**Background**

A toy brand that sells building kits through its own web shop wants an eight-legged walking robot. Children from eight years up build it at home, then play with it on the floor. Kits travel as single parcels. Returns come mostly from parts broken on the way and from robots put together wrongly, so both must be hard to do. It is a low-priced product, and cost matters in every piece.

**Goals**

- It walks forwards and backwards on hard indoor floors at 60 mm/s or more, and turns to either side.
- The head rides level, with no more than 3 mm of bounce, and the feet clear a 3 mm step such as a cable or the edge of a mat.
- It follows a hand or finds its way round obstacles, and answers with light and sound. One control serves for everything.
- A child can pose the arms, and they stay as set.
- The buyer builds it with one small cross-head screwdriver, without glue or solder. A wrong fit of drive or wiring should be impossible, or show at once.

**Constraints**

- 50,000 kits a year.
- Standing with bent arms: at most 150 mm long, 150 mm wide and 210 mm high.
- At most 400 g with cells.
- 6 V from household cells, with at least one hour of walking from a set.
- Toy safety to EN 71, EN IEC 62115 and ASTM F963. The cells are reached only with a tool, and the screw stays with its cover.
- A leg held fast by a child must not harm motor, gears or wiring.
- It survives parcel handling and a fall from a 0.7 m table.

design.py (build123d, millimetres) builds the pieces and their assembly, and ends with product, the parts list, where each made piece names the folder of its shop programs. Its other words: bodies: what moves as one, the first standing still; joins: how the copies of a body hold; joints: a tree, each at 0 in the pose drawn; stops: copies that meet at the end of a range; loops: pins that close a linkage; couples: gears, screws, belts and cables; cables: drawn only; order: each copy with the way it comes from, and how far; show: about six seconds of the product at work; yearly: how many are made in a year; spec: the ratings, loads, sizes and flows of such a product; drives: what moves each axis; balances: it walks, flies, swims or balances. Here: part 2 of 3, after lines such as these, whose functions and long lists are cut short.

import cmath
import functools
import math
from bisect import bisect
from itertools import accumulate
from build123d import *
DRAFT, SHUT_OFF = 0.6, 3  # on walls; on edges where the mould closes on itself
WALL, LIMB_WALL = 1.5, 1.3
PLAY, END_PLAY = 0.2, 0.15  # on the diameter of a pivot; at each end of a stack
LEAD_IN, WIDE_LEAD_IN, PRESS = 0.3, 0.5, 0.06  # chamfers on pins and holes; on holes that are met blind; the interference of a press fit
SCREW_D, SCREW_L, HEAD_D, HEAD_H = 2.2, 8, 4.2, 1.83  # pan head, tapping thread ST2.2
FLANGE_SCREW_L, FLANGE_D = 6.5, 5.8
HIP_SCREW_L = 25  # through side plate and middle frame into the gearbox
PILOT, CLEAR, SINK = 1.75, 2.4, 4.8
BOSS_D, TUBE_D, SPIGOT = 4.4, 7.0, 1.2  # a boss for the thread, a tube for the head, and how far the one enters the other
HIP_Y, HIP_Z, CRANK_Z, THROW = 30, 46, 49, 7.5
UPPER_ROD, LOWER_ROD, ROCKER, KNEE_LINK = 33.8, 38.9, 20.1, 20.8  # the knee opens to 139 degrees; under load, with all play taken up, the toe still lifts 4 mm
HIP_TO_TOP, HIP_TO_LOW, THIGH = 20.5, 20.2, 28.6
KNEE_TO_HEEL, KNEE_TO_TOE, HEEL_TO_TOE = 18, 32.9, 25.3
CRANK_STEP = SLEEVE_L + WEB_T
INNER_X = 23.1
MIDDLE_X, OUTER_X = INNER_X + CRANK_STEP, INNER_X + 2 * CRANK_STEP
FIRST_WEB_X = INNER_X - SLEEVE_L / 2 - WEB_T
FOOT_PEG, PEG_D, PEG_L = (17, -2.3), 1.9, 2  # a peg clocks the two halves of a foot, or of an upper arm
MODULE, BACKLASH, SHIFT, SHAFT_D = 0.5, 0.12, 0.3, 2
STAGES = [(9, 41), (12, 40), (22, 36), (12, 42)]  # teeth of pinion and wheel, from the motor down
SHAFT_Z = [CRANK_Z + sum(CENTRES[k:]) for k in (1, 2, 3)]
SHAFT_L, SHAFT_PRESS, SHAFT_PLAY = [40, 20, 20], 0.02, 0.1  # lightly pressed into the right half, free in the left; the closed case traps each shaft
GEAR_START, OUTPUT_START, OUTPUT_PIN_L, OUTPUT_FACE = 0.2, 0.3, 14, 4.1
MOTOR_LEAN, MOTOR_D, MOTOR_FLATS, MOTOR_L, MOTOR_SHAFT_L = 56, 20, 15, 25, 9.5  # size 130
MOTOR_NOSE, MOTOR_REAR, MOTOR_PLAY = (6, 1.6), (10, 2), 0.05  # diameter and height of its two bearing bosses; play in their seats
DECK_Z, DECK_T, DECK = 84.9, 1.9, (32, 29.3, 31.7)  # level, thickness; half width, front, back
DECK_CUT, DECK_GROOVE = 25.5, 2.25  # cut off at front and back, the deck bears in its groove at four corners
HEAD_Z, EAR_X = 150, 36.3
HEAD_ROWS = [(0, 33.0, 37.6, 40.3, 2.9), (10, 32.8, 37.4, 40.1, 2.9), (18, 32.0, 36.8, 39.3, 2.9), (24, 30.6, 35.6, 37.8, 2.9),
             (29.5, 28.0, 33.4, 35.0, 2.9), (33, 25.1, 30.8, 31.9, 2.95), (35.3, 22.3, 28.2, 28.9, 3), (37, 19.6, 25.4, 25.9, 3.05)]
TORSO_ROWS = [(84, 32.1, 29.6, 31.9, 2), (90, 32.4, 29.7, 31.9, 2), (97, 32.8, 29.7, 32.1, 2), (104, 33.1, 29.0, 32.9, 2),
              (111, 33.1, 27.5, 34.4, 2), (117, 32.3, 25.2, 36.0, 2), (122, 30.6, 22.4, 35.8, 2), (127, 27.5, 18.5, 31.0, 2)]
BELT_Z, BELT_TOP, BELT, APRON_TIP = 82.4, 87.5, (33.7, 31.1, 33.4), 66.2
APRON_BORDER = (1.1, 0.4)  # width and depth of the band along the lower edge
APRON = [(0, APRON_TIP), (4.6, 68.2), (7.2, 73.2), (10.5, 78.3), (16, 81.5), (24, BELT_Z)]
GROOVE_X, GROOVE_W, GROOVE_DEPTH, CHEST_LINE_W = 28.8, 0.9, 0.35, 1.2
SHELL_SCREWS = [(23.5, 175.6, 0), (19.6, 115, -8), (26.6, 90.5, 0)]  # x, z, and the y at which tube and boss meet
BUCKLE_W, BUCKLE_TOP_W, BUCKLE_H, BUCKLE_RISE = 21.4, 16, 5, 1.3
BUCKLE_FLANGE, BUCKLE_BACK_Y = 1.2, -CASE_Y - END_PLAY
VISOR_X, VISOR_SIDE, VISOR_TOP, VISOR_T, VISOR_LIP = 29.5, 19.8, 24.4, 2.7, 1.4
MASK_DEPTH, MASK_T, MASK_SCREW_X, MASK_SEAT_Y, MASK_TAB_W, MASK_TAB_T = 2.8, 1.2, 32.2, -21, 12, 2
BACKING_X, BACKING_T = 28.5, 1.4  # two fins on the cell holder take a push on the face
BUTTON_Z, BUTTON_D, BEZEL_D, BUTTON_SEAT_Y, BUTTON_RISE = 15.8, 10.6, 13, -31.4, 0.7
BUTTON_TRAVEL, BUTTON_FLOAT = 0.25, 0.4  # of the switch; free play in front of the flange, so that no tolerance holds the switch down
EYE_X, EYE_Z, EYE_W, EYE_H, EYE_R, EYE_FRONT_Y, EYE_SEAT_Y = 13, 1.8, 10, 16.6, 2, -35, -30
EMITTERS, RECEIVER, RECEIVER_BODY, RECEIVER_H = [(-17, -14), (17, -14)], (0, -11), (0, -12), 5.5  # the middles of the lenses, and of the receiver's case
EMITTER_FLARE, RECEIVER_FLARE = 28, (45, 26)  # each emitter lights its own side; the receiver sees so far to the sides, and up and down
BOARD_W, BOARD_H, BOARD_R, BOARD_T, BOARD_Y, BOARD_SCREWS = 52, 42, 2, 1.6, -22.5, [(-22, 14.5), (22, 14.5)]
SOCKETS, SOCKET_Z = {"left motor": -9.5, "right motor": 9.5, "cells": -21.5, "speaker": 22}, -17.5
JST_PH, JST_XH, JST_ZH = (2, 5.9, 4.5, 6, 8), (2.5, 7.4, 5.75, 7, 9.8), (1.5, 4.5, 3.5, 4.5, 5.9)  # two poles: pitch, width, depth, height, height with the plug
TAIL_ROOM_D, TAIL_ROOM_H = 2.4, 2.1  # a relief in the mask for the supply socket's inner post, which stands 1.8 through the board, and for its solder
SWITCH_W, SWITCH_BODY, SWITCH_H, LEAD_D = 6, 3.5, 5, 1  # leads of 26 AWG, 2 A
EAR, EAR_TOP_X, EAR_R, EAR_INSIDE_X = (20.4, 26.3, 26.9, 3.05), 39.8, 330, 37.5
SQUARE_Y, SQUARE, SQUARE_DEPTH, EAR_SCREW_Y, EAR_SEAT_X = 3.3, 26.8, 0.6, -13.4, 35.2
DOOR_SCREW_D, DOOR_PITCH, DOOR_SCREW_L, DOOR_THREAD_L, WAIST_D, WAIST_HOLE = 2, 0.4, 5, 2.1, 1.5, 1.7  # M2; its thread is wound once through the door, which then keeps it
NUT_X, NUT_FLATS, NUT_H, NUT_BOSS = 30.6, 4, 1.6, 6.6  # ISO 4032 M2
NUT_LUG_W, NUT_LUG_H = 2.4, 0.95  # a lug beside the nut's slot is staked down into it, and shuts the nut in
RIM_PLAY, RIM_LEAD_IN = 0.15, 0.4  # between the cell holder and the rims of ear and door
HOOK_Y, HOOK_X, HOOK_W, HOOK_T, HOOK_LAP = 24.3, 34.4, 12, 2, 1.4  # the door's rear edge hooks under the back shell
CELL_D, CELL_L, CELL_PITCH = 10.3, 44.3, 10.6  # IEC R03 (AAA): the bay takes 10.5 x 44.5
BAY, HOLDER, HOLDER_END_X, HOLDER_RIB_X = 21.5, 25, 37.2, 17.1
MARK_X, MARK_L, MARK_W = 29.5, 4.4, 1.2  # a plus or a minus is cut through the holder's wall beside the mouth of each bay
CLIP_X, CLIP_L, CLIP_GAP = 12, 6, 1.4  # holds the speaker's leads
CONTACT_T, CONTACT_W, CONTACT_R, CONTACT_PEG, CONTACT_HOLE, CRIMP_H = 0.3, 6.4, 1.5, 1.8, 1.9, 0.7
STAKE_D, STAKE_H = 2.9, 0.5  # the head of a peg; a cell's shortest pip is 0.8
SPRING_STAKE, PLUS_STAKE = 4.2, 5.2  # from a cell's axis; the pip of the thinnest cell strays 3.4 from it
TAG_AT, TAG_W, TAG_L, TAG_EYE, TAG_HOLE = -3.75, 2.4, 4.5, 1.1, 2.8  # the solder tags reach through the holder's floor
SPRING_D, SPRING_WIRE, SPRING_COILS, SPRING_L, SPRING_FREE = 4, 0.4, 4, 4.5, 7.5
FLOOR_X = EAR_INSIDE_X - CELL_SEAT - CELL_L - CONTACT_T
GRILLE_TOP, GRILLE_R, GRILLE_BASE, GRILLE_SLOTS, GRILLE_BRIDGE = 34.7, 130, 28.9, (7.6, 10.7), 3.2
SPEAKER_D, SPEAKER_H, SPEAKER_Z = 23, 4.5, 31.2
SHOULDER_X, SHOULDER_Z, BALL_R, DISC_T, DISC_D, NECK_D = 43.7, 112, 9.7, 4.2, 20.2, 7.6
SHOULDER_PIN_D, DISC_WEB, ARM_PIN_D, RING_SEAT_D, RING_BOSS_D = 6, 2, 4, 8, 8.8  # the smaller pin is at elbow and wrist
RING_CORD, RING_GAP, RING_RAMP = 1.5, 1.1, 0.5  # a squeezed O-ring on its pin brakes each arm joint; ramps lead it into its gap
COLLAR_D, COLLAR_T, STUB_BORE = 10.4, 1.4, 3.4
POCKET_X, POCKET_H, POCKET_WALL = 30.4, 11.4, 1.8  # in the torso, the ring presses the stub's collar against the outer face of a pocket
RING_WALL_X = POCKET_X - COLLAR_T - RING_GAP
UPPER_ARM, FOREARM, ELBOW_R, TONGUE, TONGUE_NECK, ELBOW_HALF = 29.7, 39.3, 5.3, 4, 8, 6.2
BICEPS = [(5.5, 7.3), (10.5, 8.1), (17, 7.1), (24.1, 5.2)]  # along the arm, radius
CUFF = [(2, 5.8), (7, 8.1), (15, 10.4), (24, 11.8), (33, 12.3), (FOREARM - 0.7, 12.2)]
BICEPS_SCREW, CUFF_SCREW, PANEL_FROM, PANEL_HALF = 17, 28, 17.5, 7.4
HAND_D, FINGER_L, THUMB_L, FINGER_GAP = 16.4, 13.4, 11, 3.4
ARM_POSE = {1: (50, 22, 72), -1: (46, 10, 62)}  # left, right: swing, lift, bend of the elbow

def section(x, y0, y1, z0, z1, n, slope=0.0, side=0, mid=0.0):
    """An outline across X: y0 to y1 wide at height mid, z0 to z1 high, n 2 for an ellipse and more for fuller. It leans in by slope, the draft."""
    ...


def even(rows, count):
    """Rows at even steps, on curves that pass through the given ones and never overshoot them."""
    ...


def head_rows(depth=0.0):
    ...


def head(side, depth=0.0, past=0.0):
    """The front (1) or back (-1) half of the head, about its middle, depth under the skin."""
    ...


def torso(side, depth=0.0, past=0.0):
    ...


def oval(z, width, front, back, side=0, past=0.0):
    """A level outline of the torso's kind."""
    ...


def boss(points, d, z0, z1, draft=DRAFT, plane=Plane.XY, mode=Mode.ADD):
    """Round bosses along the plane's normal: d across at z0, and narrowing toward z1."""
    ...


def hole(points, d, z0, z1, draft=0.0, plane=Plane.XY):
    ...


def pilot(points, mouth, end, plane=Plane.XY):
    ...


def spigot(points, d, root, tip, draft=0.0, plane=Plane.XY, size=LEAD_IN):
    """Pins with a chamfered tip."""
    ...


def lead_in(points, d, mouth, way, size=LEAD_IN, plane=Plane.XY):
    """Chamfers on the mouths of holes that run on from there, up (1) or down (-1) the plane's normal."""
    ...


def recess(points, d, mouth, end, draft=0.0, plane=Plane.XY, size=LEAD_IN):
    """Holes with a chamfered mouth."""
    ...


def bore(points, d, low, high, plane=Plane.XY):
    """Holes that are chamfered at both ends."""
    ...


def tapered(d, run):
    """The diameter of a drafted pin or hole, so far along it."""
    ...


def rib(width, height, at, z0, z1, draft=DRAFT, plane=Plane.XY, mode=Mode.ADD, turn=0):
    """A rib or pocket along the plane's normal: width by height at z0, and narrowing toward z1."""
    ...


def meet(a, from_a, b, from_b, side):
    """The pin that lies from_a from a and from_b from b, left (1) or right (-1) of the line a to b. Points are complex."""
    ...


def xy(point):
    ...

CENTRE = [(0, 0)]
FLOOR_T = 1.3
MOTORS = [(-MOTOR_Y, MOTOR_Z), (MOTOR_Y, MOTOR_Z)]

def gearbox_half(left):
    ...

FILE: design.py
def make_right_gearbox():
    return gearbox_half(False)


# Head and torso. Sketches on FACE have x to the robot's left and y up, and are extruded forward.

FACE = Plane.XZ
AT_HEAD = Pos(0, 0, HEAD_Z)


def both(points):
    return [(way * x, z) for x, z in points for way in (-1, 1)]


def visor_outline(grow=0.0, lip=0.0):
    x, side, top = VISOR_X + grow, VISOR_SIDE + grow + lip, VISOR_TOP + grow + lip
    with BuildSketch(FACE) as outline:
        with BuildLine():
            for way in (-1, 1):
                ThreePointArc((-x, way * side), (0, way * top), (x, way * side))
                Line((way * x, -side), (way * x, side))
        make_face()
    return outline.sketch


def visor_prism(grow, lip=0.0):
    """The visor's outline, drafted forward from the mask's seat."""
    return Solid.make_loft([(Pos(0, MASK_SEAT_Y - run, 0) * visor_outline(grow + tapered(0, run) / 2, lip)).wire() for run in (0, 20)], ruled=True)


def grille_outline(grow=0.0):
    """Widest at the seam, so that both shells close over it."""
    with BuildSketch() as outline:
        with BuildLine():
            ThreePointArc((-16.8, -16.8), (0, -18.6), (16.8, -16.8))
            ThreePointArc((-17.3, 17.6), (0, 20.4), (17.3, 17.6))
            for way in (-1, 1):
                Polyline((way * 16.8, -16.8), (way * 18, 0), (way * 17.3, 17.6))
        make_face()
        fillet(outline.vertices().sort_by(Axis.Y)[:2], 8.5)
        fillet(outline.vertices().sort_by(Axis.Y)[-2:], 3)
        if grow:
            offset(amount=grow, kind=Kind.INTERSECTION)
    return outline.sketch


def grille_opening(grow=0.0):
    return Solid.extrude(Pos(0, 0, HEAD_Z + GRILLE_BASE - 1) * grille_outline(0.1 + grow).face(), (0, 0, 30))


def holder_opening(side):
    """Half of the opening in each end wall of the head through which the cell holder, its boss and the door's hook pass."""
    reach, slope = HOLDER / 2 + 0.1 - side * SQUARE_Y, math.tan(math.radians(SHUT_OFF))
    high = HOLDER / 2 + 0.05
    end, half = (3.7 - EAR_SCREW_Y, 3.65) if side > 0 else (HOOK_Y, HOOK_W / 2 + 0.25)
    steps = [(-1, high + reach * slope), (reach, high), (reach + 0.1, half + (end - reach) * slope), (end, half)]
    with BuildSketch(Plane.YZ.offset(-60)) as opening:
        Polygon(*[(-side * y, HEAD_Z + z) for y, z in steps], *[(-side * y, HEAD_Z - z) for y, z in steps[::-1]], align=None)
    return [Solid.extrude(Pos(x, 0, 0) * opening.sketch.face(), (27, 0, 0)) for x in (0, 93)]


def waist_opening(side, rise=0.0, draft=DRAFT):
    """All that lies under the belt and the apron, or under a line that runs rise above their edge."""
    line = [(max(x - rise, 0), z + rise) for x, z in APRON]
    run = [0, *accumulate(math.dist(a, b) for a, b in zip(line, line[1:]))]
    with BuildSketch(FACE.offset(-side)) as opening:
        with BuildLine():
            for way in (-1, 1):
                edge = Edge.make_spline([Vector(way * x, z) for x, z in line], [Vector(way, 0)] * 2, parameters=run, scale=False)
                add(edge)
                Polyline(edge @ 1, (way * 60, line[-1][1]), (way * 60, 40), (0, 40))
        make_face()
    return Solid.extrude(opening.sketch.face(), (0, -side * 60, -60 * math.tan(math.radians(draft))))


def seam_groove(x, side):
    """The line that runs round the head beside each ear."""
    def ring(at, depth):
        rows = even(head_rows(depth), 150)
        a, b = next((a, b) for a, b in zip(rows, rows[1:]) if b[0] >= at)
        row = [u + (v - u) * (at - a[0]) / (b[0] - a[0]) for u, v in zip(a, b)]
        return AT_HEAD * (FACE * section(*row, math.tan(math.radians(1.8)), side, -side * 0.2))
    floor = Solid.make_loft([ring(x - GROOVE_W / 2, -0.25), ring(x, GROOVE_DEPTH), ring(x + GROOVE_W / 2, -0.25)], ruled=True)
    return Solid.make_box(GROOVE_W - 0.02, 60, 80, Plane((x - GROOVE_W / 2 + 0.01, -30 - side * 29.9, HEAD_Z - 40))) - floor


def belt(side, depth=0.0, past=0.0):
    steps = [(APRON_TIP - 1.5 - depth, 1.1), (BELT_TOP - 0.9, 0), (BELT_TOP - 0.3, 0.5), (BELT_TOP + 0.2, 2.2)]
    return Solid.make_loft([oval(z, *[size - less - depth for size in BELT], side, past) for z, less in steps], ruled=True)


def shell_skin(side):
    """The outside of the front (1) or back (-1) shell, as one solid."""
    with BuildPart() as skin:
        add(AT_HEAD * head(side))
        add([seam_groove(x, side) for x in (-GROOVE_X, GROOVE_X)], mode=Mode.SUBTRACT)
        rib(2 * EAR_X, 200, (0, HEAD_Z), 0, side * 50, DRAFT, FACE, Mode.INTERSECT)
        add(torso(side))
        add(belt(side))
        add(waist_opening(side, APRON_BORDER[0], -DRAFT) - belt(side, APRON_BORDER[1], 0.3), mode=Mode.SUBTRACT)
    return skin.part


def shoulder_pocket(side, way):
    """The walls round a shoulder's collar and ring. The inner one carries the stub's tail, and has a ramp for the ring."""
    middle, gap = way * (POCKET_X + RING_WALL_X) / 2, POCKET_X - RING_WALL_X
    with BuildPart() as walls:
        rib(10, POCKET_H + 2 * LIMB_WALL, (way * (RING_WALL_X - POCKET_WALL + 5), SHOULDER_Z), 0, side * 30, -DRAFT, FACE)
        rib(gap, POCKET_H, (middle, SHOULDER_Z), 0, side * 30, DRAFT, FACE, Mode.SUBTRACT)
        rib(gap, POCKET_H, (middle - way * RING_RAMP, SHOULDER_Z), 0, side * 1.5, 20, FACE, Mode.SUBTRACT)
    return walls.part


def shell_room(side):
    """The room in a shell, less the bosses, ribs and pocket walls that stand in it."""
    with BuildPart() as room:
        add(AT_HEAD * head(side, WALL, 0.3))
        rib(2 * (EAR_X - WALL), 200, (0, HEAD_Z), -side, side * 50, DRAFT, FACE, Mode.INTERSECT)
        add(torso(side, WALL, 0.3))
        add([shoulder_pocket(side, way) for way in (-1, 1)], mode=Mode.SUBTRACT)
        for x, z, y in SHELL_SCREWS:
            boss(both([(x, z)]), BOSS_D if side > 0 else TUBE_D, -y if side > 0 else 1, side * 45, -DRAFT, FACE, Mode.SUBTRACT)
        for way in (-1, 1):
            (x, z, y), (low_x, low_z, low_y) = SHELL_SCREWS[0], SHELL_SCREWS[2]
            rib(1.2, 6, (way * (x + 1.1), z + 3.8), -side * 0.5, side * 45, -DRAFT, FACE, Mode.SUBTRACT, way * -16)
            rib(6, 1.2, (way * (low_x + 4), low_z), -side * 0.5, side * 45, -DRAFT, FACE, Mode.SUBTRACT)
        if side > 0:
            boss(both([(MASK_SCREW_X, HEAD_Z)]), BOSS_D, -MASK_SEAT_Y, 45, -DRAFT, FACE, Mode.SUBTRACT)
            for way in (-1, 1):
                rib(3, 2.4, (way * (MASK_SCREW_X + 2.5), HEAD_Z), -MASK_SEAT_Y, 45, -DRAFT, FACE, Mode.SUBTRACT)
    return room.part


def deck_groove(side):
    with BuildPart() as groove:
        extrude(Face(oval(DECK_Z - DECK_T, *[size + 0.1 for size in DECK])), amount=2 * DECK_T, dir=(0, 0, 1))
        rib(90, DECK_GROOVE, (0, DECK_Z), -side, side * 40, DRAFT, FACE, Mode.INTERSECT)
    return groove.part


def shell(side):
    with BuildPart() as half:
        add(shell_skin(side))
        add(shell_room(side), mode=Mode.SUBTRACT)
        add([waist_opening(side), deck_groove(side), grille_opening(), *holder_opening(side)], mode=Mode.SUBTRACT)
        for way in (-1, 1):
            hole([(0, SHOULDER_Z)], NECK_D + PLAY, way * (POCKET_X - 1), way * 40, 0, Plane.YZ)
            hole([(0, SHOULDER_Z)], SHOULDER_PIN_D + PLAY, way * (RING_WALL_X - POCKET_WALL - 1), way * (RING_WALL_X + 1), 0, Plane.YZ)
    return half.part


def buckle_prism(grow):
    """The buckle's outline, drafted forward from the gearbox."""
    with BuildSketch(FACE.offset(-BUCKLE_BACK_Y)) as outline:
        with Locations((0, BELT_TOP + 0.2)):
            Trapezoid(BUCKLE_W, BUCKLE_H, math.degrees(math.atan2(BUCKLE_H, (BUCKLE_W - BUCKLE_TOP_W) / 2)), align=(Align.CENTER, Align.MIN))
        if grow:
            offset(amount=grow, kind=Kind.INTERSECTION)
    return Solid.extrude_taper(outline.sketch.face(), (0, -8, 0), DRAFT)


def buckle_face(depth):
    """All that lies depth behind the buckle's face."""
    z, width, front, back, n = TORSO_ROWS[1]
    with BuildSketch(Plane.XY.offset(BELT_TOP - 3)) as plan:
        Ellipse(width + BUCKLE_RISE - depth, front + BUCKLE_RISE - depth)
    return Solid.extrude(plan.sketch.face(), (0, 0, 12))


def make_front_shell():
    with BuildPart() as chest_line:
        rib(CHEST_LINE_W, 28, (0, BELT_TOP + BUCKLE_H + 14), 40, 15, 0, FACE)
        add(torso(1, GROOVE_DEPTH, 0.3), mode=Mode.SUBTRACT)
        add(AT_HEAD * head(1, -0.3, 0.3), mode=Mode.SUBTRACT)
    with BuildPart() as front:
        add(shell(1))
        add(chest_line.part, mode=Mode.SUBTRACT)
        extrude(Pos(0, MASK_SEAT_Y + 3, HEAD_Z) * visor_outline(), amount=25, dir=(0, -1, 0), mode=Mode.SUBTRACT)
        for x, z, y in SHELL_SCREWS:
            spigot(both([(x, z)]), BOSS_D - 0.4, -y, -y - SPIGOT, 0, FACE)
            pilot(both([(x, z)]), -y - SPIGOT, -y + (14 if z > HEAD_Z else 9), FACE)
        pilot(both([(MASK_SCREW_X, HEAD_Z)]), -MASK_SEAT_Y, -MASK_SEAT_Y + SCREW_L - 0.7, FACE)
        add(buckle_prism(0.12), mode=Mode.SUBTRACT)
    return front.part


def make_back_shell():
    with BuildPart() as back:
        add(shell(-1))
        for x, z, y in SHELL_SCREWS:
            places = both([(x, z)])
            if y:
                boss(places, TUBE_D + 0.02, 0, -y, DRAFT, FACE)
            recess(places, BOSS_D - 0.15, -y, -y - SPIGOT, 0, FACE)
            hole(places, CLEAR, -y, -y - SPIGOT - FLOOR_T, 0, FACE)
            hole(places, SINK - 0.3, -y - SPIGOT - FLOOR_T, -45, -DRAFT, FACE)
    return back.part


def make_buckle():
    """It goes through its window from inside; the gearbox backs it."""
    with BuildPart() as buckle:
        add(buckle_prism(0))
        add(buckle_face(0), mode=Mode.INTERSECT)
        chamfer(buckle.faces().sort_by(Axis.Y)[0].edges().sort_by(Axis.Z)[1:], 0.5)
        add(buckle_prism(BUCKLE_FLANGE) & torso(1, WALL + 0.1, 0.3))
        add(buckle_prism(-1.1) & buckle_face(WALL), mode=Mode.SUBTRACT)
    return buckle.part


def make_visor():
    with BuildPart() as lips:
        add(Pos(0, 1, 0) * visor_prism(-0.06, VISOR_LIP - 0.06))
        add(head(1, WALL + 0.2), mode=Mode.INTERSECT)
    with BuildPart() as bezel:
        boss([(0, BUTTON_Z)], BEZEL_D + 0.1, -BUTTON_SEAT_Y, 45, DRAFT, FACE)
        add(button_face(0.45), mode=Mode.INTERSECT)
    with BuildPart() as visor:
        add(Pos(0, 1, 0) * visor_prism(-0.06))
        add(head(1), mode=Mode.INTERSECT)
        add(lips.part)
        add(head(1, VISOR_T, 0.3), mode=Mode.SUBTRACT)
        add(bezel.part)
        hole([(0, BUTTON_Z)], BUTTON_D + 0.3, -BUTTON_SEAT_Y, 45, -DRAFT, FACE)
        hole([(0, BUTTON_Z)], BEZEL_D + 0.4, 20, BUTTON_FLOAT - BUTTON_SEAT_Y, 0, FACE)
        for x in (-EYE_X, EYE_X):
            extrude(eye_outline(0.1, EYE_SEAT_Y, x, EYE_Z), amount=EYE_SEAT_Y - EYE_FRONT_Y + 0.1, mode=Mode.SUBTRACT)
    return visor.part


def button_face(rise):
    """All that lies behind the face's tangent plane at the button, moved out by rise."""
    x, high, front, back, n = HEAD_ROWS[0]
    depth = lambda z: front * (1 - (z / high) ** n) ** (1 / n)
    lean = math.degrees(math.atan2(depth(BUTTON_Z - 6) - depth(BUTTON_Z + 6), 12))
    return Pos(0, -depth(BUTTON_Z) - rise + 0.35, BUTTON_Z) * Rot(-lean, 0, 0) * Solid.make_box(30, 20, 30, Plane((-15, 0, -15)))


def make_button():
    place, seat = [(0, BUTTON_Z)], -BUTTON_SEAT_Y
    with BuildPart() as room:
        boss(place, BUTTON_D - 2.6, seat - 1, 45, DRAFT, FACE)
        add(button_face(BUTTON_RISE - WALL), mode=Mode.INTERSECT)
        boss(place, 2.8, -BOARD_Y + SWITCH_H, 45, -DRAFT, FACE, Mode.SUBTRACT)
    with BuildPart() as button:
        boss(place, BUTTON_D, seat, 45, DRAFT, FACE)
        add(button_face(BUTTON_RISE), mode=Mode.INTERSECT)
        fillet(button.faces().sort_by(Axis.Y)[0].edges(), 0.6)
        boss(place, BEZEL_D, seat, seat - 1, 0, FACE)
        rib(2, 3, (0, BUTTON_Z - BEZEL_D / 2), seat, seat - 1, 0, FACE)
        boss(place, 2.8, -BOARD_Y + SWITCH_H, seat, -DRAFT, FACE)
        add(room.part, mode=Mode.SUBTRACT)
    return button.part


def eye_outline(grow, y, x=0.0, z=0.0):
    with BuildSketch(FACE.offset(-y)) as outline:
        with Locations((x, z)):
            RectangleRounded(EYE_W + 2 * grow, EYE_H + 2 * grow, max(EYE_R + grow, 0.5))
    return outline.sketch


def make_eye():
    with BuildPart() as eye:
        extrude(eye_outline(0, EYE_SEAT_Y), amount=EYE_SEAT_Y - EYE_FRONT_Y, taper=DRAFT)
        extrude(eye_outline(1.2, EYE_SEAT_Y), amount=-1)
        extrude(eye_outline(-1.2, EYE_SEAT_Y + 1), amount=EYE_SEAT_Y - EYE_FRONT_Y - 0.4, taper=DRAFT, mode=Mode.SUBTRACT)
        boss([(0, way * (EYE_H / 2)) for way in (-1, 1)], 2, -EYE_SEAT_Y - 1, -BOARD_Y + 0.05, DRAFT, FACE)
        for k in (-1, 0, 1):
            rib(EYE_W + 3, 0.9, (0, k * EYE_H / 4), -EYE_FRONT_Y + 0.05, -EYE_FRONT_Y - 0.3, 40, FACE, Mode.SUBTRACT)
    return eye.part

def funnel(at, width, height, start, left, right, up):
    """An oval that opens forward from start, at these angles to the sides, and up and down."""
    a, b, c = (math.tan(math.radians(angle)) for angle in (left, right, up))
    return Solid.make_loft([FACE.offset(start + run) * Pos(at[0] + (b - a) * run / 2, at[1]) * Wire.make_ellipse((width + (a + b) * run) / 2, height / 2 + c * run)
                            for run in (0, 14)], ruled=True)


RECEIVER_TOP = -BOARD_Y + RECEIVER_H + 0.2


def windows(wall=0.0):
    """The mask's windows for the two emitters and the receiver, or the horns round them."""
    wide, high = RECEIVER_FLARE
    return [*(funnel(at, 6 + 2 * wall, 5 + 2 * wall, -BOARD_Y, *flare, 6) for at, flare in zip(EMITTERS, ((EMITTER_FLARE, 3), (3, EMITTER_FLARE)))),
            funnel(RECEIVER, 5.6 + 2.6 * wall, 4.2 + 2 * wall, RECEIVER_TOP + 0.5, wide, wide, high)]


def make_mask():
    """The black inner face: it holds the visor, the eyes and the board, and shades the receiver from the emitters."""
    edge, board, seat = VISOR_X - 0.3, -BOARD_Y, -MASK_SEAT_Y
    with BuildPart() as room:
        add(head(1, MASK_DEPTH + MASK_T, 0.3))
        for x in (-EYE_X, EYE_X):
            extrude(eye_outline(1.3, EYE_SEAT_Y, x, EYE_Z), amount=10, taper=-1, mode=Mode.SUBTRACT)
        boss(BOARD_SCREWS, BOSS_D, board, 40, -DRAFT, FACE, Mode.SUBTRACT)
        add(windows(MASK_T), mode=Mode.SUBTRACT)
        rib(9.6, 9, RECEIVER_BODY, board + 1.4, 40, -DRAFT, FACE, Mode.SUBTRACT)
        rib(7.2, 6.6, RECEIVER_BODY, board, RECEIVER_TOP, DRAFT, FACE)
        boss([(0, BUTTON_Z)], BEZEL_D + 2.8, -BUTTON_SEAT_Y - 2, 40, -DRAFT, FACE, Mode.SUBTRACT)
        rib(4.6, 3, (0, BUTTON_Z - BEZEL_D / 2 - 1.8), -BUTTON_SEAT_Y - 2, 40, -DRAFT, FACE, Mode.SUBTRACT)
        for way in (-1, 1):
            rib(3, MASK_TAB_W + 1.6, (way * (edge + 0.1), 0), seat, 40, -DRAFT, FACE, Mode.SUBTRACT)
    with BuildPart() as mask:
        add(visor_prism(-0.3, 0.8))
        add(head(1, MASK_DEPTH), mode=Mode.INTERSECT)
        add(room.part, mode=Mode.SUBTRACT)
        for way in (-1, 1):
            rib(6.4, MASK_TAB_W, (way * (edge + 1.8), 0), seat, seat - MASK_TAB_T, 0, FACE)
            extrude(eye_outline(0.1, EYE_SEAT_Y, way * EYE_X, EYE_Z), amount=10, taper=DRAFT, mode=Mode.SUBTRACT)
        hole(both([(MASK_SCREW_X, 0)]), CLEAR, seat - MASK_TAB_T, seat + 1, 0, FACE)
        pilot(BOARD_SCREWS, board, board + SCREW_L - 1, FACE)
        hole([(SOCKETS["cells"] + JST_XH[0] / 2, SOCKET_Z)], TAIL_ROOM_D, board, board + TAIL_ROOM_H, 10, FACE)
        add([*windows(), funnel(RECEIVER, 5.3, 3.9, RECEIVER_TOP - 0.5, 1, 1, 1)], mode=Mode.SUBTRACT)
        hole([(0, BUTTON_Z)], BEZEL_D + 0.6, board, 40, DRAFT, FACE)
        rib(2.5, 3.2, (0, BUTTON_Z - BEZEL_D / 2 - 0.7), board, 40, DRAFT, FACE, Mode.SUBTRACT)
    return mask.part


def make_board():
    """Its parts face forward; the sockets are on the back."""
    with BuildPart() as board:
        with BuildSketch():
            RectangleRounded(BOARD_W, BOARD_H, BOARD_R)
            with Locations(*BOARD_SCREWS):
                Circle(CLEAR / 2, mode=Mode.SUBTRACT)
        extrude(amount=BOARD_T)
    return board.part


def dome(depth):
    return Solid.make_sphere(GRILLE_R - depth, Plane((0, 0, GRILLE_TOP - GRILLE_R), z_dir=(1, 0, 0), x_dir=(0, 0, -1)))


def make_grille():
    """About the middle of the head."""
    with BuildPart() as room:
        extrude(Pos(0, 0, GRILLE_BASE) * grille_outline(-WALL), amount=8, dir=(0, 0, 1), taper=DRAFT)
        add(dome(WALL), mode=Mode.INTERSECT)
        boss(CENTRE, SPEAKER_D + 2.6, GRILLE_BASE, GRILLE_TOP, -DRAFT, mode=Mode.SUBTRACT)
    with BuildPart() as grille:
        extrude(Pos(0, 0, GRILLE_BASE) * grille_outline(), amount=8, dir=(0, 0, 1), taper=DRAFT)
        add(dome(0), mode=Mode.INTERSECT)
        fillet(grille.faces().sort_by(Axis.Z)[-1].edges(), 0.8)
        for way in (-1, 1):
            rib(2.4, 10, (way * 18.2, 0), GRILLE_BASE, GRILLE_BASE + 1.1, 0)
        add(room.part, mode=Mode.SUBTRACT)
        hole(CENTRE, SPEAKER_D + PLAY, GRILLE_BASE, SPEAKER_Z)
        hole(CENTRE, SPEAKER_D - 1.2, SPEAKER_Z, GRILLE_TOP - WALL - 0.3, 2)
        with BuildSketch(Plane.XY.offset(SPEAKER_Z)):
            Circle(GRILLE_SLOTS[1])
            Circle(GRILLE_SLOTS[0], mode=Mode.SUBTRACT)
            with PolarLocations(0, 2, 0, 180):
                Rectangle(30, GRILLE_BRIDGE, mode=Mode.SUBTRACT)
        extrude(amount=6, mode=Mode.SUBTRACT)
    return grille.part


# The cells lie across the head, two by two. Sketches on SIDE have x rearward and y up, and are extruded to the left.

SIDE = Plane.YZ
CELLS = [(SQUARE_Y + a * CELL_PITCH / 2, b * CELL_PITCH / 2) for a, b in ((-1, -1), (-1, 1), (1, 1), (1, -1))]  # in the order of the current; the first and third have their plus at the floor
CRIMP_D = SPRING_D - 2 * SPRING_WIRE + 0.05  # a collar drawn from the contact grips the spring's end coil
CRIMP_HOLE = CRIMP_D - CONTACT_T


def beside(k, rearward, up):
    return CELLS[k][0] + rearward, CELLS[k][1] + up


FLOOR_STAKES = [beside(1, SPRING_STAKE, 0), beside(0, 0, PLUS_STAKE), beside(3, 0, SPRING_STAKE)]
DOOR_STAKES = [beside(0, 0, SPRING_STAKE), beside(2, 0, -SPRING_STAKE)]
TAG_HOLES = [beside(k, 0, TAG_AT) for k in (0, 3)]
EAR_SCREW, EAR_BOSS_X = [(EAR_SCREW_Y, 0)], EAR_SEAT_X - FLOOR_T


def contact_pegs(springs, stakes, floor, way, staked):
    """Pegs that locate the contacts by their collars, and pegs whose ends are spread into heads over them."""
    top = floor + way * CONTACT_T
    spigot(springs, CRIMP_HOLE - 0.1, floor, top + way * CRIMP_H, 0, SIDE)
    boss(stakes, CONTACT_PEG, floor, top + way * STAKE_H * (1 if staked else (STAKE_D / CONTACT_PEG) ** 2), 0, SIDE)
    if staked:
        boss(stakes, STAKE_D, top, top + way * STAKE_H, 0, SIDE)


def square(size, x, radius):
    with BuildSketch(SIDE.offset(x)) as outline:
        with Locations((SQUARE_Y, 0)):
            RectangleRounded(size, size, radius)
    return outline.sketch


def ear_outline(x, less):
    high, front, back, n = EAR
    return FACE * section(x, less - high, high - less, less - back, front - less, n)


def ear_face(depth):
    return Solid.make_sphere(EAR_R - depth, Plane((EAR_TOP_X - EAR_R, 0, 0), x_dir=(-1, 0, 0)))


def ear(door, staked=True):
    with BuildPart() as groove:
        extrude(square(SQUARE + 0.9, EAR_INSIDE_X, 2.4) - square(SQUARE - 0.9, EAR_INSIDE_X, 1.5), amount=3, dir=(1, 0, 0))
        add(ear_face(SQUARE_DEPTH), mode=Mode.SUBTRACT)
    inside = HOLDER + 2 * RIM_PLAY
    with BuildPart() as cover:
        add(Solid.make_loft([ear_outline(EAR_X, 0), ear_outline(EAR_X + 0.7, 0.05), ear_outline(EAR_TOP_X + 0.2, 3.9)], ruled=True))
        add(ear_face(0), mode=Mode.INTERSECT)
        add(Solid.make_loft([ear_outline(EAR_X - 0.1, 1.6), ear_outline(EAR_INSIDE_X, 2.7)], ruled=True), mode=Mode.SUBTRACT)
        add(groove.part, mode=Mode.SUBTRACT)
        extrude(square(inside + 2.3, EAR_X, 1.2), amount=EAR_INSIDE_X - EAR_X, dir=(1, 0, 0))
        rib(inside, inside, (SQUARE_Y, 0), EAR_X, EAR_INSIDE_X, 0, SIDE, Mode.SUBTRACT)
        rib(inside + 2 * RIM_LEAD_IN, inside + 2 * RIM_LEAD_IN, (SQUARE_Y, 0), EAR_X, EAR_X + RIM_LEAD_IN + 0.1, 45, SIDE, Mode.SUBTRACT)
        spigot(EAR_SCREW, TUBE_D - 0.1, EAR_INSIDE_X, EAR_BOSS_X, DRAFT, SIDE, 0.6)
        hole(EAR_SCREW, WAIST_HOLE if door else CLEAR, EAR_BOSS_X, EAR_TOP_X, 0, SIDE)
        hole(EAR_SCREW, SINK - 0.4, EAR_SEAT_X, EAR_TOP_X, -DRAFT, SIDE)
        lead_in(EAR_SCREW, SINK - 0.3, EAR_TOP_X, -1, 0.65, SIDE)
        if door:
            contact_pegs(CELLS[::2], DOOR_STAKES, EAR_INSIDE_X, -1, staked)
            # The hook; the rim round the holder is open toward it, so that the door can slide home. It stops the door where the rim finds the holder.
            post = HOOK_Y - 0.2 - HOOK_T / 2
            rib(2, inside, (SQUARE_Y + HOLDER / 2 + 0.7, 0), EAR_X, EAR_INSIDE_X, 0, SIDE, Mode.SUBTRACT)
            rib(HOOK_T, HOOK_W, (post, 0), EAR_INSIDE_X, HOOK_X - HOOK_T, DRAFT, SIDE)
            for x0, x1, tip in ((EAR_INSIDE_X, EAR_X, HOOK_Y + HOOK_LAP - 0.1), (HOOK_X, HOOK_X - HOOK_T, HOOK_Y + HOOK_LAP)):
                rib(tip - post, HOOK_W - 0.4, ((tip + post) / 2, 0), x0, x1, 0, SIDE)
        else:
            mirror(about=SIDE, mode=Mode.REPLACE)
    return cover.part


def make_cell_door():
    return ear(True)


def make_ear():
    return ear(False)


def chamber(way, grow=0.0):
    """The room for the cells (1), or for their leads (-1)."""
    floor = FLOOR_X - WALL * (way < 0) - way * grow
    return Solid.extrude_taper(square(BAY + 2 * grow, floor, 1.5).face(), (way * (HOLDER_END_X + 1) - floor, 0, 0), -DRAFT)


def nut_slot(grow=0.0):
    """The door's nut is pushed down into it, corner first; the screw's tip has room behind the nut."""
    half, corner = NUT_FLATS / 2 - 0.02 + grow, NUT_FLATS / math.sqrt(3) + grow
    with BuildPart() as slot:
        with BuildSketch(SIDE.offset(NUT_X - 0.1 - grow)):
            with Locations(*EAR_SCREW):
                Polygon((0, -corner), (half, -corner / 2), (half, NUT_BOSS / 2 - WIDE_LEAD_IN), (half + LEAD_IN, NUT_BOSS / 2), (half + LEAD_IN, NUT_BOSS),
                        (-half - LEAD_IN, NUT_BOSS), (-half - LEAD_IN, NUT_BOSS / 2), (-half, NUT_BOSS / 2 - WIDE_LEAD_IN), (-half, -corner / 2), align=None)
        extrude(amount=NUT_H + 0.1 + 2 * grow, dir=(1, 0, 0))
        rib(2 + 2 * grow, CLEAR + 2 * grow, (NUT_X, EAR_SCREW_Y), -CLEAR / 2 - grow, NUT_BOSS, -DRAFT)
    return slot.part


def cell_holder(staked):
    """A tube from ear to ear, with a floor across it; its ribs carry the grille and the speaker, and its fins back the face."""
    wall_x, front, back = EAR_X - WALL - 0.25, SQUARE_Y - HOLDER / 2, SQUARE_Y + HOLDER / 2
    fin_tip, nut_front = MASK_SEAT_Y + MASK_TAB_T + 0.05, EAR_SCREW_Y - NUT_BOSS / 2
    with BuildPart() as holder:
        for x, less in ((-HOLDER_END_X, RIM_LEAD_IN), (RIM_LEAD_IN - HOLDER_END_X, 0), (HOLDER_END_X - RIM_LEAD_IN, 0), (HOLDER_END_X, RIM_LEAD_IN)):
            half = HOLDER / 2 - less
            top = tapered(2 * half, half) / 2
            with BuildSketch(SIDE.offset(x)), Locations((SQUARE_Y, 0)):
                Polygon((half, 0), (top, half), (-top, half), (-half, 0), (-top, -half), (top, -half), align=None)
        loft(ruled=True)
        for way in (-1, 1):
            for end in (-1, 1):
                rib(1.4, HOLDER - 2, (end * (wall_x - 0.7), SQUARE_Y), way * (HOLDER / 2 - 0.5), way * (HOLDER / 2 + 2.5), 0)
                rib(BACKING_T, front + 1 - fin_tip, (end * BACKING_X, (front + 1 + fin_tip) / 2), 0, way * MASK_TAB_W / 2)
            rib(EAR_BOSS_X - BACKING_X, front + 1 - nut_front, ((EAR_BOSS_X + BACKING_X) / 2, (front + 1 + nut_front) / 2), 0, way * NUT_BOSS / 2)
            rib(2, CLIP_GAP + 2, (CLIP_X, back + CLIP_GAP / 2), 0, way * 2.5, 0)
            rib(CLIP_L, 1.2, (CLIP_X + 1 - CLIP_L / 2, back + CLIP_GAP + 0.6), 0, way * 2.5, 0)
        for end in (-1, 1):
            rib(1.5, 22, (end * HOLDER_RIB_X, SQUARE_Y), HOLDER / 2 - 0.5, GRILLE_BASE - 0.05)
        rib(1.5, 9, (0, 0), HOLDER / 2 - 0.5, SPEAKER_Z - SPEAKER_H - 0.05)
        # The ear takes a tapping screw, the door a screw and nut
        boss(EAR_SCREW, BOSS_D + 0.2, -24, -EAR_BOSS_X, 0, SIDE)
        rib(EAR_BOSS_X - 24, 4, (-(EAR_BOSS_X + 24) / 2, EAR_SCREW_Y + 2.6), -1, 1, 0)
        pilot(EAR_SCREW, -EAR_BOSS_X, -25.5, SIDE)
        recess(EAR_SCREW, CLEAR, EAR_BOSS_X, NUT_X + NUT_H, 0, SIDE)
        add([chamber(1), chamber(-1), nut_slot()], mode=Mode.SUBTRACT)
        lug_x, lug_way = (NUT_X + NUT_H / 2 - 0.05, -1) if staked else ((NUT_X + NUT_H + EAR_BOSS_X) / 2, 1)
        rib(NUT_H + 0.1, NUT_LUG_W, (lug_x, EAR_SCREW_Y), NUT_BOSS / 2, NUT_BOSS / 2 + lug_way * NUT_LUG_H, 0)
        contact_pegs(CELLS[1::2], FLOOR_STAKES, FLOOR_X, 1, staked)
        hole(TAG_HOLES, TAG_HOLE, FLOOR_X - WALL, FLOOR_X, 0, SIDE)
        rib(12, 17, (FLOOR_X - WALL - 7, SQUARE_Y), -HOLDER / 2, -BAY / 2 + 0.2, 1, mode=Mode.SUBTRACT)  # for the leads, and for the iron that solders them
        for k, (y, z) in enumerate(CELLS):
            for turn in (0, 90)[:1 + k % 2]:
                rib(MARK_W, MARK_L, (MARK_X, y), math.copysign(HOLDER / 2, z), math.copysign(BAY / 2, z), 0, mode=Mode.SUBTRACT, turn=turn)
    return holder.part


def make_cell_holder():
    return cell_holder(staked=True)


def contact(first, last, stake, spring, tag):
    """A contact along x, from first to last, with a cell's axis at 0. It may have a collar for a spring, and a tag that is bent down."""
    with BuildPart() as plate:
        with BuildSketch():
            with Locations(((first + last) / 2, 0)):
                RectangleRounded(last - first, CONTACT_W, CONTACT_R)
        extrude(amount=CONTACT_T)
        hole([(stake, 0)], CONTACT_HOLE, 0, CONTACT_T)
        if spring:
            boss(CENTRE, CRIMP_D, CONTACT_T, CONTACT_T + CRIMP_H, 0)
            hole(CENTRE, CRIMP_HOLE, 0, CONTACT_T + CRIMP_H)
        if tag:
            inner, outer = TAG_AT + CONTACT_T / 2, TAG_AT - CONTACT_T / 2
            with BuildSketch(FACE) as side:
                Polygon((first, 0), (first, CONTACT_T), (outer, CONTACT_T), (outer, -TAG_L), (inner, -TAG_L), (inner, 0), align=None)
                for corner, radius in (((inner, 0), CONTACT_T), ((outer, CONTACT_T), 2 * CONTACT_T)):
                    fillet(side.vertices().sort_by_distance(corner)[0], radius)
            extrude(amount=TAG_W / 2, both=True)
            hole([(0, TAG_W / 2 - TAG_L)], TAG_EYE, outer, inner, 0, SIDE)
    return plate.part


CONTACTS = {"bridge": (-CONTACT_W / 2, CELL_PITCH + CONTACT_W / 2, SPRING_STAKE, True, False),
            "plus": (TAG_AT + 1.15, PLUS_STAKE + 1.45, PLUS_STAKE, False, True),
            "minus": (TAG_AT + 1.15, SPRING_STAKE + 1.6, SPRING_STAKE, True, True)}


def make_bridge_contact():
    return contact(*CONTACTS["bridge"])


def make_plus_contact():
    return contact(*CONTACTS["plus"])


def make_minus_contact():
    return contact(*CONTACTS["minus"])


def make_cell_spring():
    with BuildPart() as spring:
        with BuildSketch():
            Circle(SPRING_D / 2)
            Circle(SPRING_D / 2 - SPRING_WIRE, mode=Mode.SUBTRACT)
        extrude(amount=SPRING_L)
    return spring.part


# Arms. Each piece lies along x from its joint; the halves part at z = 0.


def turned(profile, depth=0.0, first=None, last=None):
    """Half of a body turned about X through (x, r) points, depth under its skin."""
    points = [(x, r - depth) for x, r in profile]
    with BuildPart() as half:
        with BuildSketch():
            with BuildLine():
                curve = Spline(*points)
                Polyline(curve @ 1, (points[-1][0], 0), (points[0][0], 0), curve @ 0)
            make_face()
        revolve(axis=Axis.X, revolution_arc=180)
        if first is not None:
            rib(last - first, 60, ((first + last) / 2, 0), 0, 20, 1, mode=Mode.INTERSECT)
    return half.part


STUB_END = SHOULDER_X - RING_WALL_X + POCKET_WALL + 0.3


def make_shoulder_disc():
    """Its stub points along -y, and lies between the two shells."""
    collar = SHOULDER_X - POCKET_X
    with BuildPart() as disc:
        with BuildSketch(Plane.XZ):
            rim = [(DISC_D / 2 - 0.06, DISC_T / 2 - 0.4), (DISC_D / 2 - 0.46, DISC_T / 2), (BALL_R - 2.5, DISC_T / 2), (BALL_R - 2.6, DISC_WEB / 2), (0, DISC_WEB / 2)]
            Polygon((DISC_D / 2, 0), *rim, *[(r, -z) for r, z in rim[::-1]], align=None)
        revolve(axis=Axis.Z)
        rib(NECK_D - 0.2, DISC_T - 0.1, (0, 0), BALL_R - 2.2, BALL_R + 0.1, 0, FACE)
        boss(CENTRE, NECK_D, BALL_R + 0.1, collar + 0.5, 0, FACE)
        spigot(CENTRE, COLLAR_D, collar + COLLAR_T, collar + 0.03, 0, FACE)
        spigot(CENTRE, SHOULDER_PIN_D, collar + COLLAR_T, STUB_END, 0, FACE)
        bore(CENTRE, SHOULDER_PIN_D + PLAY, -DISC_WEB / 2, DISC_WEB / 2)
        hole(CENTRE, STUB_BORE, STUB_END, BALL_R + 2, DRAFT, FACE)
    return disc.part


ARM_SCREWS = [(0, 0), (BICEPS_SCREW, 0)]
ARM_SEATS = [2.8, 2.9]  # where the screws' heads bear
ARM_PEG = [(BICEPS[-1][0] - 0.6, 0)]


def ball(r):
    return Solid.make_sphere(r, Plane((0, 0, 0), x_dir=(1, 0, 0), z_dir=(0, 1, 0)), angle3=180).rotate(Axis.X, 180)


def upper_arm_half(screws):
    end = BICEPS[-1][0]
    with BuildPart() as room:
        add(turned(BICEPS, LIMB_WALL, BICEPS[0][0] + 0.05, end - 2.6))
        add(ball(BALL_R - LIMB_WALL - 0.1))
        boss(ARM_SCREWS[:1], TUBE_D if screws else RING_BOSS_D, 0, 10, -1, mode=Mode.SUBTRACT)
        boss(ARM_SCREWS[1:], TUBE_D - 0.4 if screws else BOSS_D, 0, 10, -DRAFT, mode=Mode.SUBTRACT)
    with BuildPart() as arm:
        add(turned(BICEPS, 0, BICEPS[0][0] + 0.3, end))
        with BuildSketch(FACE):
            Polygon((end + 1, 2.3), (end + 1, 8), (end - 5.4, 8), align=None)
        extrude(amount=8, both=True, mode=Mode.SUBTRACT)
        add(ball(BALL_R))
        with BuildPart() as tongue:
            with BuildSketch(FACE):
                with Locations((UPPER_ARM, 0)):
                    Circle(ELBOW_R)
                    Rectangle(UPPER_ARM - end + 1, TONGUE_NECK, align=(Align.MAX, Align.CENTER))
            extrude(amount=TONGUE, both=True)
            rib(30, TONGUE, (UPPER_ARM, 0), 0, 8, mode=Mode.INTERSECT)
        add(room.part, mode=Mode.SUBTRACT)
        # The ring lies on a shoulder of the front half, and presses the disc against the rim of the back half
        for inside, depth in ((SHOULDER_PIN_D, DISC_WEB / 2 + RING_GAP), (RING_BOSS_D + 1, DISC_T / 2 + (0 if screws else END_PLAY))):
            with BuildSketch():
                Circle(DISC_D / 2 + 0.2)
                Circle(inside / 2, mode=Mode.SUBTRACT)
            extrude(amount=depth, mode=Mode.SUBTRACT)
        bore([(UPPER_ARM, 0)], ARM_PIN_D + PLAY, -TONGUE / 2, TONGUE / 2, FACE)
        if screws:
            recess(ARM_PEG, PEG_D + PLAY, 0, PEG_L + 0.2)
            recess(ARM_SCREWS, BOSS_D - 0.3, 0, SPIGOT)
            hole(ARM_SCREWS, CLEAR, 0, 5)
            hole(ARM_SCREWS[:1], SINK - 0.3, ARM_SEATS[0], 12, -DRAFT)
            hole(ARM_SCREWS[1:], SINK - 0.3, ARM_SEATS[1], 12, -DRAFT)
        else:
            spigot(ARM_PEG, PEG_D, 0, -PEG_L)
            spigot(ARM_SCREWS, BOSS_D - 0.4, 0, -SPIGOT)
            pilot(ARM_SCREWS[:1], -SPIGOT, BALL_R - 1.5)
            pilot(ARM_SCREWS[1:], -SPIGOT, 5.8)
    return arm.part


def make_upper_arm_front():
    return upper_arm_half(False)


def make_upper_arm_back():
    return upper_arm_half(True)


FOREARM_SCREWS = [(0, 0), (CUFF_SCREW, 0)]
FOREARM_SEATS, CUFF_WALL, HAND_NECK, HAND_FLANGE = [4.6, 2.4], 1.6, 1.8, 1.2
HAND_BACK = HAND_NECK + HAND_FLANGE


def forearm_half(screws):
    ring_wall = FOREARM - HAND_BACK - RING_GAP
    with BuildPart() as panel:
        with BuildSketch():
            with Locations((PANEL_FROM + 13, 0)):
                Ellipse(13, PANEL_HALF)
                Rectangle(12, 2 * PANEL_HALF, align=(Align.MIN, Align.CENTER))
        extrude(amount=14)
        add(turned([*CUFF[:-1], (FOREARM + 4, CUFF[-1][1] - 0.2)], 0.35), mode=Mode.SUBTRACT)
    with BuildPart() as room:
        add(turned(CUFF, WALL, ELBOW_R + 2, FOREARM - CUFF_WALL))
        boss(FOREARM_SCREWS[1:], TUBE_D - 0.2 if screws else BOSS_D, 0, 14, -DRAFT, mode=Mode.SUBTRACT)
        rib(WALL, 30, (ring_wall - WALL / 2, 0), 0, 14, -DRAFT, mode=Mode.SUBTRACT)
    with BuildPart() as arm:
        add(turned([*CUFF[:-1], (FOREARM + 4, CUFF[-1][1] - 0.2)], 0, CUFF[0][0] + 0.3, FOREARM))
        with BuildSketch():
            Polygon((FOREARM + 1, CUFF[-1][1] - 1.9), (FOREARM + 1, 14), (FOREARM - 3.2, 14), align=None)
        revolve(axis=Axis.X, mode=Mode.SUBTRACT)
        hole(CENTRE, 2 * ELBOW_R + 0.8, ELBOW_HALF - 1.2, 12, -35)
        boss(CENTRE, 2 * ELBOW_R, 0, ELBOW_HALF, DRAFT)
        boss(CENTRE, 2 * ELBOW_R - 1.3, ELBOW_HALF, ELBOW_HALF + 0.6, 25)
        add([panel.part, room.part], mode=Mode.SUBTRACT)
        with BuildSketch():
            Circle(ELBOW_R + 0.25)
            Rectangle(10, 20, align=(Align.MAX, Align.CENTER))
            with Locations((TONGUE_NECK / 2 + 0.2, 0)):
                Rectangle(5, 20, align=(Align.MAX, Align.CENTER))
        extrude(amount=TONGUE / 2, mode=Mode.SUBTRACT)
        hole(CENTRE, HAND_D + PLAY, FOREARM - CUFF_WALL - 0.5, FOREARM + 1, 0, SIDE)
        hole(CENTRE, ARM_PIN_D + PLAY, ring_wall - 2 * WALL, FOREARM - CUFF_WALL, 0, SIDE)
        rib(2 * RING_RAMP + 0.6, RING_SEAT_D + 1, (ring_wall + 0.3, 0), 0, 1.3, 22, mode=Mode.SUBTRACT)
        if screws:
            recess(CENTRE, ARM_PIN_D + 0.1, TONGUE / 2, TONGUE / 2 + SPIGOT)
            recess(FOREARM_SCREWS[1:], BOSS_D - 0.3, 0, SPIGOT)
            hole(FOREARM_SCREWS, CLEAR, 0, 6)
            hole(CENTRE, SINK - 0.3, FOREARM_SEATS[0], 12, -DRAFT)
            hole(FOREARM_SCREWS[1:], SINK - 0.3, FOREARM_SEATS[1], 14, -DRAFT)
        else:
            hole(CENTRE, RING_SEAT_D, 0, TONGUE / 2 + RING_GAP)
            spigot(CENTRE, ARM_PIN_D, TONGUE / 2 + RING_GAP, -TONGUE / 2 - SPIGOT)
            spigot(FOREARM_SCREWS[1:], BOSS_D - 0.4, 0, -SPIGOT)
            pilot(CENTRE, -TONGUE / 2 - SPIGOT, ELBOW_HALF - 1)
            pilot(FOREARM_SCREWS[1:], -SPIGOT, 10)
    return arm.part


def make_forearm_outer():
    return forearm_half(False)


def make_forearm_inner():
    return forearm_half(True)


def finger_room(way, length):
    with BuildSketch(Plane.XY.offset(-HAND_BACK - 0.2)) as root:
        Circle(HAND_D / 2 - 1.2)
        with Locations((way * (FINGER_GAP / 2 + 1.6), 0)):
            Rectangle(10, 9.2, align=(Align.MIN if way > 0 else Align.MAX, Align.CENTER), mode=Mode.INTERSECT)
    return Solid.extrude_taper(root.sketch.face(), (0, 0, length * 0.55 + HAND_BACK + 0.2), 7)


def make_hand():
    """Along z from the cuff: the fingers on +x, the thumb on -x."""
    gap = FINGER_GAP / 2
    with BuildPart() as hand:
        spigot(CENTRE, ARM_PIN_D, -HAND_BACK, -HAND_BACK - RING_GAP - WALL)
        boss(CENTRE, HAND_D + 2.4, -HAND_NECK, -HAND_BACK, 0)
        boss(CENTRE, HAND_D + 0.1, -HAND_NECK, 0.3)
        for way, length, tip in ((1, FINGER_L, 13.4), (-1, THUMB_L, 7.4)):
            with BuildPart() as finger:
                with BuildSketch(FACE):
                    Polygon(*[(way * x, z) for x, z in ((gap, 0.3), (HAND_D / 2 + 0.6, 0.3), (gap + 4.9, length * 0.6), (gap + 3.3, length), (gap + 0.15, length))], align=None)
                extrude(amount=10, both=True)
                with BuildSketch(SIDE):
                    Polygon((-HAND_D / 2 - 0.2, 0.3), (HAND_D / 2 + 0.2, 0.3), (tip / 2, length), (-tip / 2, length), align=None)
                    fillet(vertices().group_by(Axis.Y)[-1], 2.2)
                extrude(amount=10, both=True, mode=Mode.INTERSECT)
                fillet([e for e in finger.edges() if e.center().Z > 1 and e.bounding_box().size.X < 2.6 and (e.center().Z > length * 0.65 or abs(e.center().X) < gap + 0.2)], 0.7)
                boss(CENTRE, HAND_D, 0.3, 14, 1, mode=Mode.INTERSECT)
            add(finger_room(way, length), mode=Mode.SUBTRACT)
    return hand.part


# Bought parts


def cross_recess(top):
    for turn in (0, 90):
        rib(2.3, 0.9, (0, 0), top, top - 1.1, 15, mode=Mode.SUBTRACT, turn=turn)


def tapping_screw(length, flange=0.0):
    with BuildPart() as screw:
        with BuildSketch(FACE):
            head_side = [(flange / 2, 0), (flange / 2, 0.5), (HEAD_D / 2, 0.5)] if flange else [(HEAD_D / 2, 0)]
            Polygon((0, -length), (0.2, -length), (SCREW_D / 2, 1.76 - length), (SCREW_D / 2, 0), *head_side, (HEAD_D / 2, 1.06), (1.4, HEAD_H), (0, HEAD_H), align=None)
        revolve(axis=Axis.Z)
        cross_recess(HEAD_H)
    return screw.part


def make_screw():
    return tapping_screw(SCREW_L)


def make_flange_screw():
    return tapping_screw(FLANGE_SCREW_L, FLANGE_D)


def make_hip_screw():
    return tapping_screw(HIP_SCREW_L)


def make_door_screw():
    """A pan head of 4 by 1.6, a waist, and the thread."""
    with BuildPart() as screw:
        boss(CENTRE, 4, 0, 1, 0)
        boss(CENTRE, 4, 1, 1.6, 45)
        cross_recess(1.6)
        boss(CENTRE, WAIST_D, 0, DOOR_THREAD_L - DOOR_SCREW_L, 0)
        spigot(CENTRE, DOOR_SCREW_D, DOOR_THREAD_L - DOOR_SCREW_L, -DOOR_SCREW_L, size=0.2)
    return screw.part


def make_door_nut():
    with BuildPart() as nut:
        with BuildSketch():
            RegularPolygon(NUT_FLATS / 2, 6, major_radius=False)
            Circle(DOOR_SCREW_D / 2, mode=Mode.SUBTRACT)
        extrude(amount=NUT_H)
    return nut.part


def shaft(length):
    with BuildPart() as pin:
        Cylinder(SHAFT_D / 2, length, align=(Align.CENTER, Align.CENTER, Align.MIN))
        chamfer(pin.edges().filter_by(GeomType.CIRCLE), 0.2)
    return pin.part


def make_long_shaft():
    return shaft(SHAFT_L[0])


def make_short_shaft():
    return shaft(SHAFT_L[1])


def make_output_pin():
    return shaft(OUTPUT_PIN_L)


MOTOR_TAGS = [(6.6, way * 3.8) for way in (-1, 1)]


def make_motor():
    """Size 130: the flats face along x, the shaft leaves at z = 0."""
    with BuildPart() as motor:
        with BuildSketch():
            Circle(MOTOR_D / 2)
            Rectangle(MOTOR_FLATS, MOTOR_D, mode=Mode.INTERSECT)
        extrude(amount=-MOTOR_L)
        boss(CENTRE, MOTOR_NOSE[0], 0, MOTOR_NOSE[1], 0)
        boss(CENTRE, MOTOR_REAR[0], -MOTOR_L, -MOTOR_L - MOTOR_REAR[1], 0)
        for tag in MOTOR_TAGS:
            rib(0.5, 1.6, tag, -MOTOR_L, -MOTOR_L - 1.5, 0)
        hole(CENTRE, SHAFT_D + 0.04, -MOTOR_L - 1, MOTOR_NOSE[1])
    return motor.part


def make_motor_shaft():
    with BuildPart() as rotor:
        boss(CENTRE, SHAFT_D, -MOTOR_L - 0.95, MOTOR_SHAFT_L, 0)
    return rotor.part


def o_ring(inside):
    with BuildPart() as ring:
        Torus((inside + RING_CORD) / 2, RING_CORD / 2)
    return ring.part


def make_shoulder_ring():
    return o_ring(SHOULDER_PIN_D)


def make_forearm_ring():
    return o_ring(ARM_PIN_D)


def make_cell():
    with BuildPart() as cell:
        with BuildSketch(FACE):
            radius, shoulder = CELL_D / 2, CELL_L - 1.2
            Polygon((0, 0), (radius - 0.4, 0), (radius, 0.5), (radius, shoulder - 0.5), (radius - 0.4, shoulder), (1.85, shoulder), (1.85, CELL_L), (0, CELL_L), align=None)
        revolve(axis=Axis.Z)
    return cell.part


SPEAKER_PADS = [(-1.5, 8.8), (1.5, 8.8)]


def make_speaker():
    """Its rim's face is z = 0."""
    with BuildPart() as speaker:
        boss(CENTRE, SPEAKER_D, 0, -2, 0)
        boss(CENTRE, 13, -2, -SPEAKER_H, 0)
        hole(CENTRE, SPEAKER_D - 2.5, 0, -1, 75)
        boss(SPEAKER_PADS, 2, -2, -2.5, 0)
    return speaker.part


def make_switch():
    with BuildPart() as switch:
        rib(SWITCH_W, SWITCH_W, (0, 0), 0, SWITCH_BODY, 0)
        hole(CENTRE, 3.6, 2 - BUTTON_TRAVEL, SWITCH_BODY)
    return switch.part

def make_switch_plunger():
    with BuildPart() as plunger:
        boss(CENTRE, 3.5, 2, SWITCH_H, 0)
    return plunger.part


def jst_socket(pitch, width, depth, height, mated):
    """With its keyway."""
    with BuildPart() as socket:
        rib(width, depth, (0, 0), 0, height, 0)
        rib(width - 1, depth - 1, (0, 0), 1.5, height, 0, mode=Mode.SUBTRACT)
        rib(1.4, 1, (0, depth / 2 - 0.25), 1.5, height, 0, mode=Mode.SUBTRACT)
    return socket.part


def jst_plug(pitch, width, depth, height, mated):
    with BuildPart() as plug:
        rib(width - 0.98, depth - 0.98, (0, 0), 1.5, height + 0.1, 0)
        rib(1.2, 1, (0, depth / 2 - 0.55), 2, height + 0.1, 0)
        rib(width - 0.1, depth, (0, 0), height + 0.1, mated, 0)
    return plug.part


def make_socket():
    return jst_socket(*JST_PH)


def make_plug():
    return jst_plug(*JST_PH)


def make_supply_socket():
    return jst_socket(*JST_XH)


def make_supply_plug():
    return jst_plug(*JST_XH)


def make_speaker_socket():
    return jst_socket(*JST_ZH)


def make_speaker_plug():
    return jst_plug(*JST_ZH)


# Where everything stands

SIDES = {"left": 1, "right": -1}
HALF_TURN, FLIP = Rot(0, 0, 180), Rot(180, 0, 0)


def on_side(way):
    """The frame of the gearbox's and side frame's pieces, for the left (1) or the right side."""
    return (Location() if way > 0 else HALF_TURN) * SIDE.location


def laid(start, end):
    """A link's place, with its origin on one pin and its x axis toward the other."""
    return Pos(*xy(start)) * Rot(0, 0, math.degrees(cmath.phase(end - start)))


class Leg:
    """One Jansen leg; the inner crank pins stand at the bottom, the outer ones at the top."""

    def __init__(self, side, outer, end):
        self.side, self.end = side, end
        self.name = f"{side} {'outer' if outer else 'inner'} {'rear' if end > 0 else 'front'}"
        self.x = SIDES[side] * (OUTER_X if outer else INNER_X)
        self.kind = 1 if SIDES[side] == end else 2
        self.frame = Pos(self.x, 0, 0) * on_side(end)
        self.pin, self.hip = complex(0, CRANK_Z + (THROW if outer else -THROW)), complex(HIP_Y, HIP_Z)
        self.top = meet(self.pin, UPPER_ROD, self.hip, HIP_TO_TOP, 1)
        self.heel = meet(self.pin, LOWER_ROD, self.hip, ROCKER, -1)
        self.low = meet(self.hip, HIP_TO_LOW, self.top, THIGH, -1)
        self.knee = meet(self.heel, KNEE_TO_HEEL, self.low, KNEE_LINK, -1)
        self.toe = meet(self.heel, HEEL_TO_TOE, self.knee, KNEE_TO_TOE, -1)
        self.thigh, self.foot = self.place(self.top, self.low), self.place(self.knee, self.toe)

    def place(self, start, end):
        return self.frame * laid(start, end)

    def point(self, pin):
        return [self.x, self.end * pin.real, pin.imag]

    def screw(self, pin, seat):
        return self.frame * Pos(*xy(pin)) * (FLIP if self.kind == 1 else Location()) * Pos(0, 0, seat)


LEGS = [Leg(side, outer, end) for side in SIDES for outer in (False, True) for end in (-1, 1)]
LEGS_1, LEGS_2 = ([leg for leg in LEGS if leg.kind == kind] for kind in (1, 2))


class Arm:
    def __init__(self, side):
        self.side, self.way = side, SIDES[side]
        swing, lift, bend = ARM_POSE[self.way]
        hanging = Pos(self.way * SHOULDER_X, 0, SHOULDER_Z) * Rot(-swing, 0, 0) * Plane((0, 0, 0), x_dir=(0, 0, -1), z_dir=(0, -1, 0)).location
        self.disc = hanging * (Location() if self.way > 0 else FLIP)
        self.upper = hanging * Rot(0, 0, self.way * lift)
        self.fore = self.upper * Pos(UPPER_ARM, 0, 0) * Rot(0, -bend, 0) * Rot(-self.way * 90, 0, 0)
        self.hand = self.fore * Plane((FOREARM, 0, 0), x_dir=(0, 0, 1), z_dir=(1, 0, 0)).location


ARMS = [Arm(side) for side in SIDES]


def gear_turns():
    """The angle of the motor's pinion and of each wheel, from the motor down, at which the teeth mesh."""
    turns, toward = [-90], [90, 90, 90, 90 + MOTOR_LEAN]
    for (small, large), way in zip(STAGES[::-1], toward):
        turns.append(way + 180 + 180 / small - (turns[-1] - way) * large / small)
    return turns[::-1]


GEAR_TURNS = gear_turns()


def gear_place(way, k):
    return on_side(way) * Pos(0, [*SHAFT_Z, CRANK_Z][k]) * Rot(0, 0, GEAR_TURNS[k + 1])


def motor_place(way, z=MOTOR_L / 2, turn=90 + MOTOR_LEAN):
    return on_side(way) * Pos(*MOTORS[0], z) * Rot(0, 0, turn)


def crank_place(way, k):
    """The four cranks of a side lead down, up, up and down."""
    return on_side(way) * Pos(0, CRANK_Z + THROW * (0, -1, 0, 1)[k], FIRST_WEB_X + k * CRANK_STEP) * Rot(0, 0, (-90, 90, 90, -90)[k])


def in_head(plane, x, y, z):
    return AT_HEAD * plane.location * Pos(x, y, z)


def cell_place(k, off):
    """On the axis of cell k, at its minus end: so far off the floor or the door, and pointing at its plus end."""
    return in_head(SIDE, *CELLS[k], FLOOR_X + off) if k % 2 else in_head(SIDE, *CELLS[k], EAR_INSIDE_X - off) * FLIP
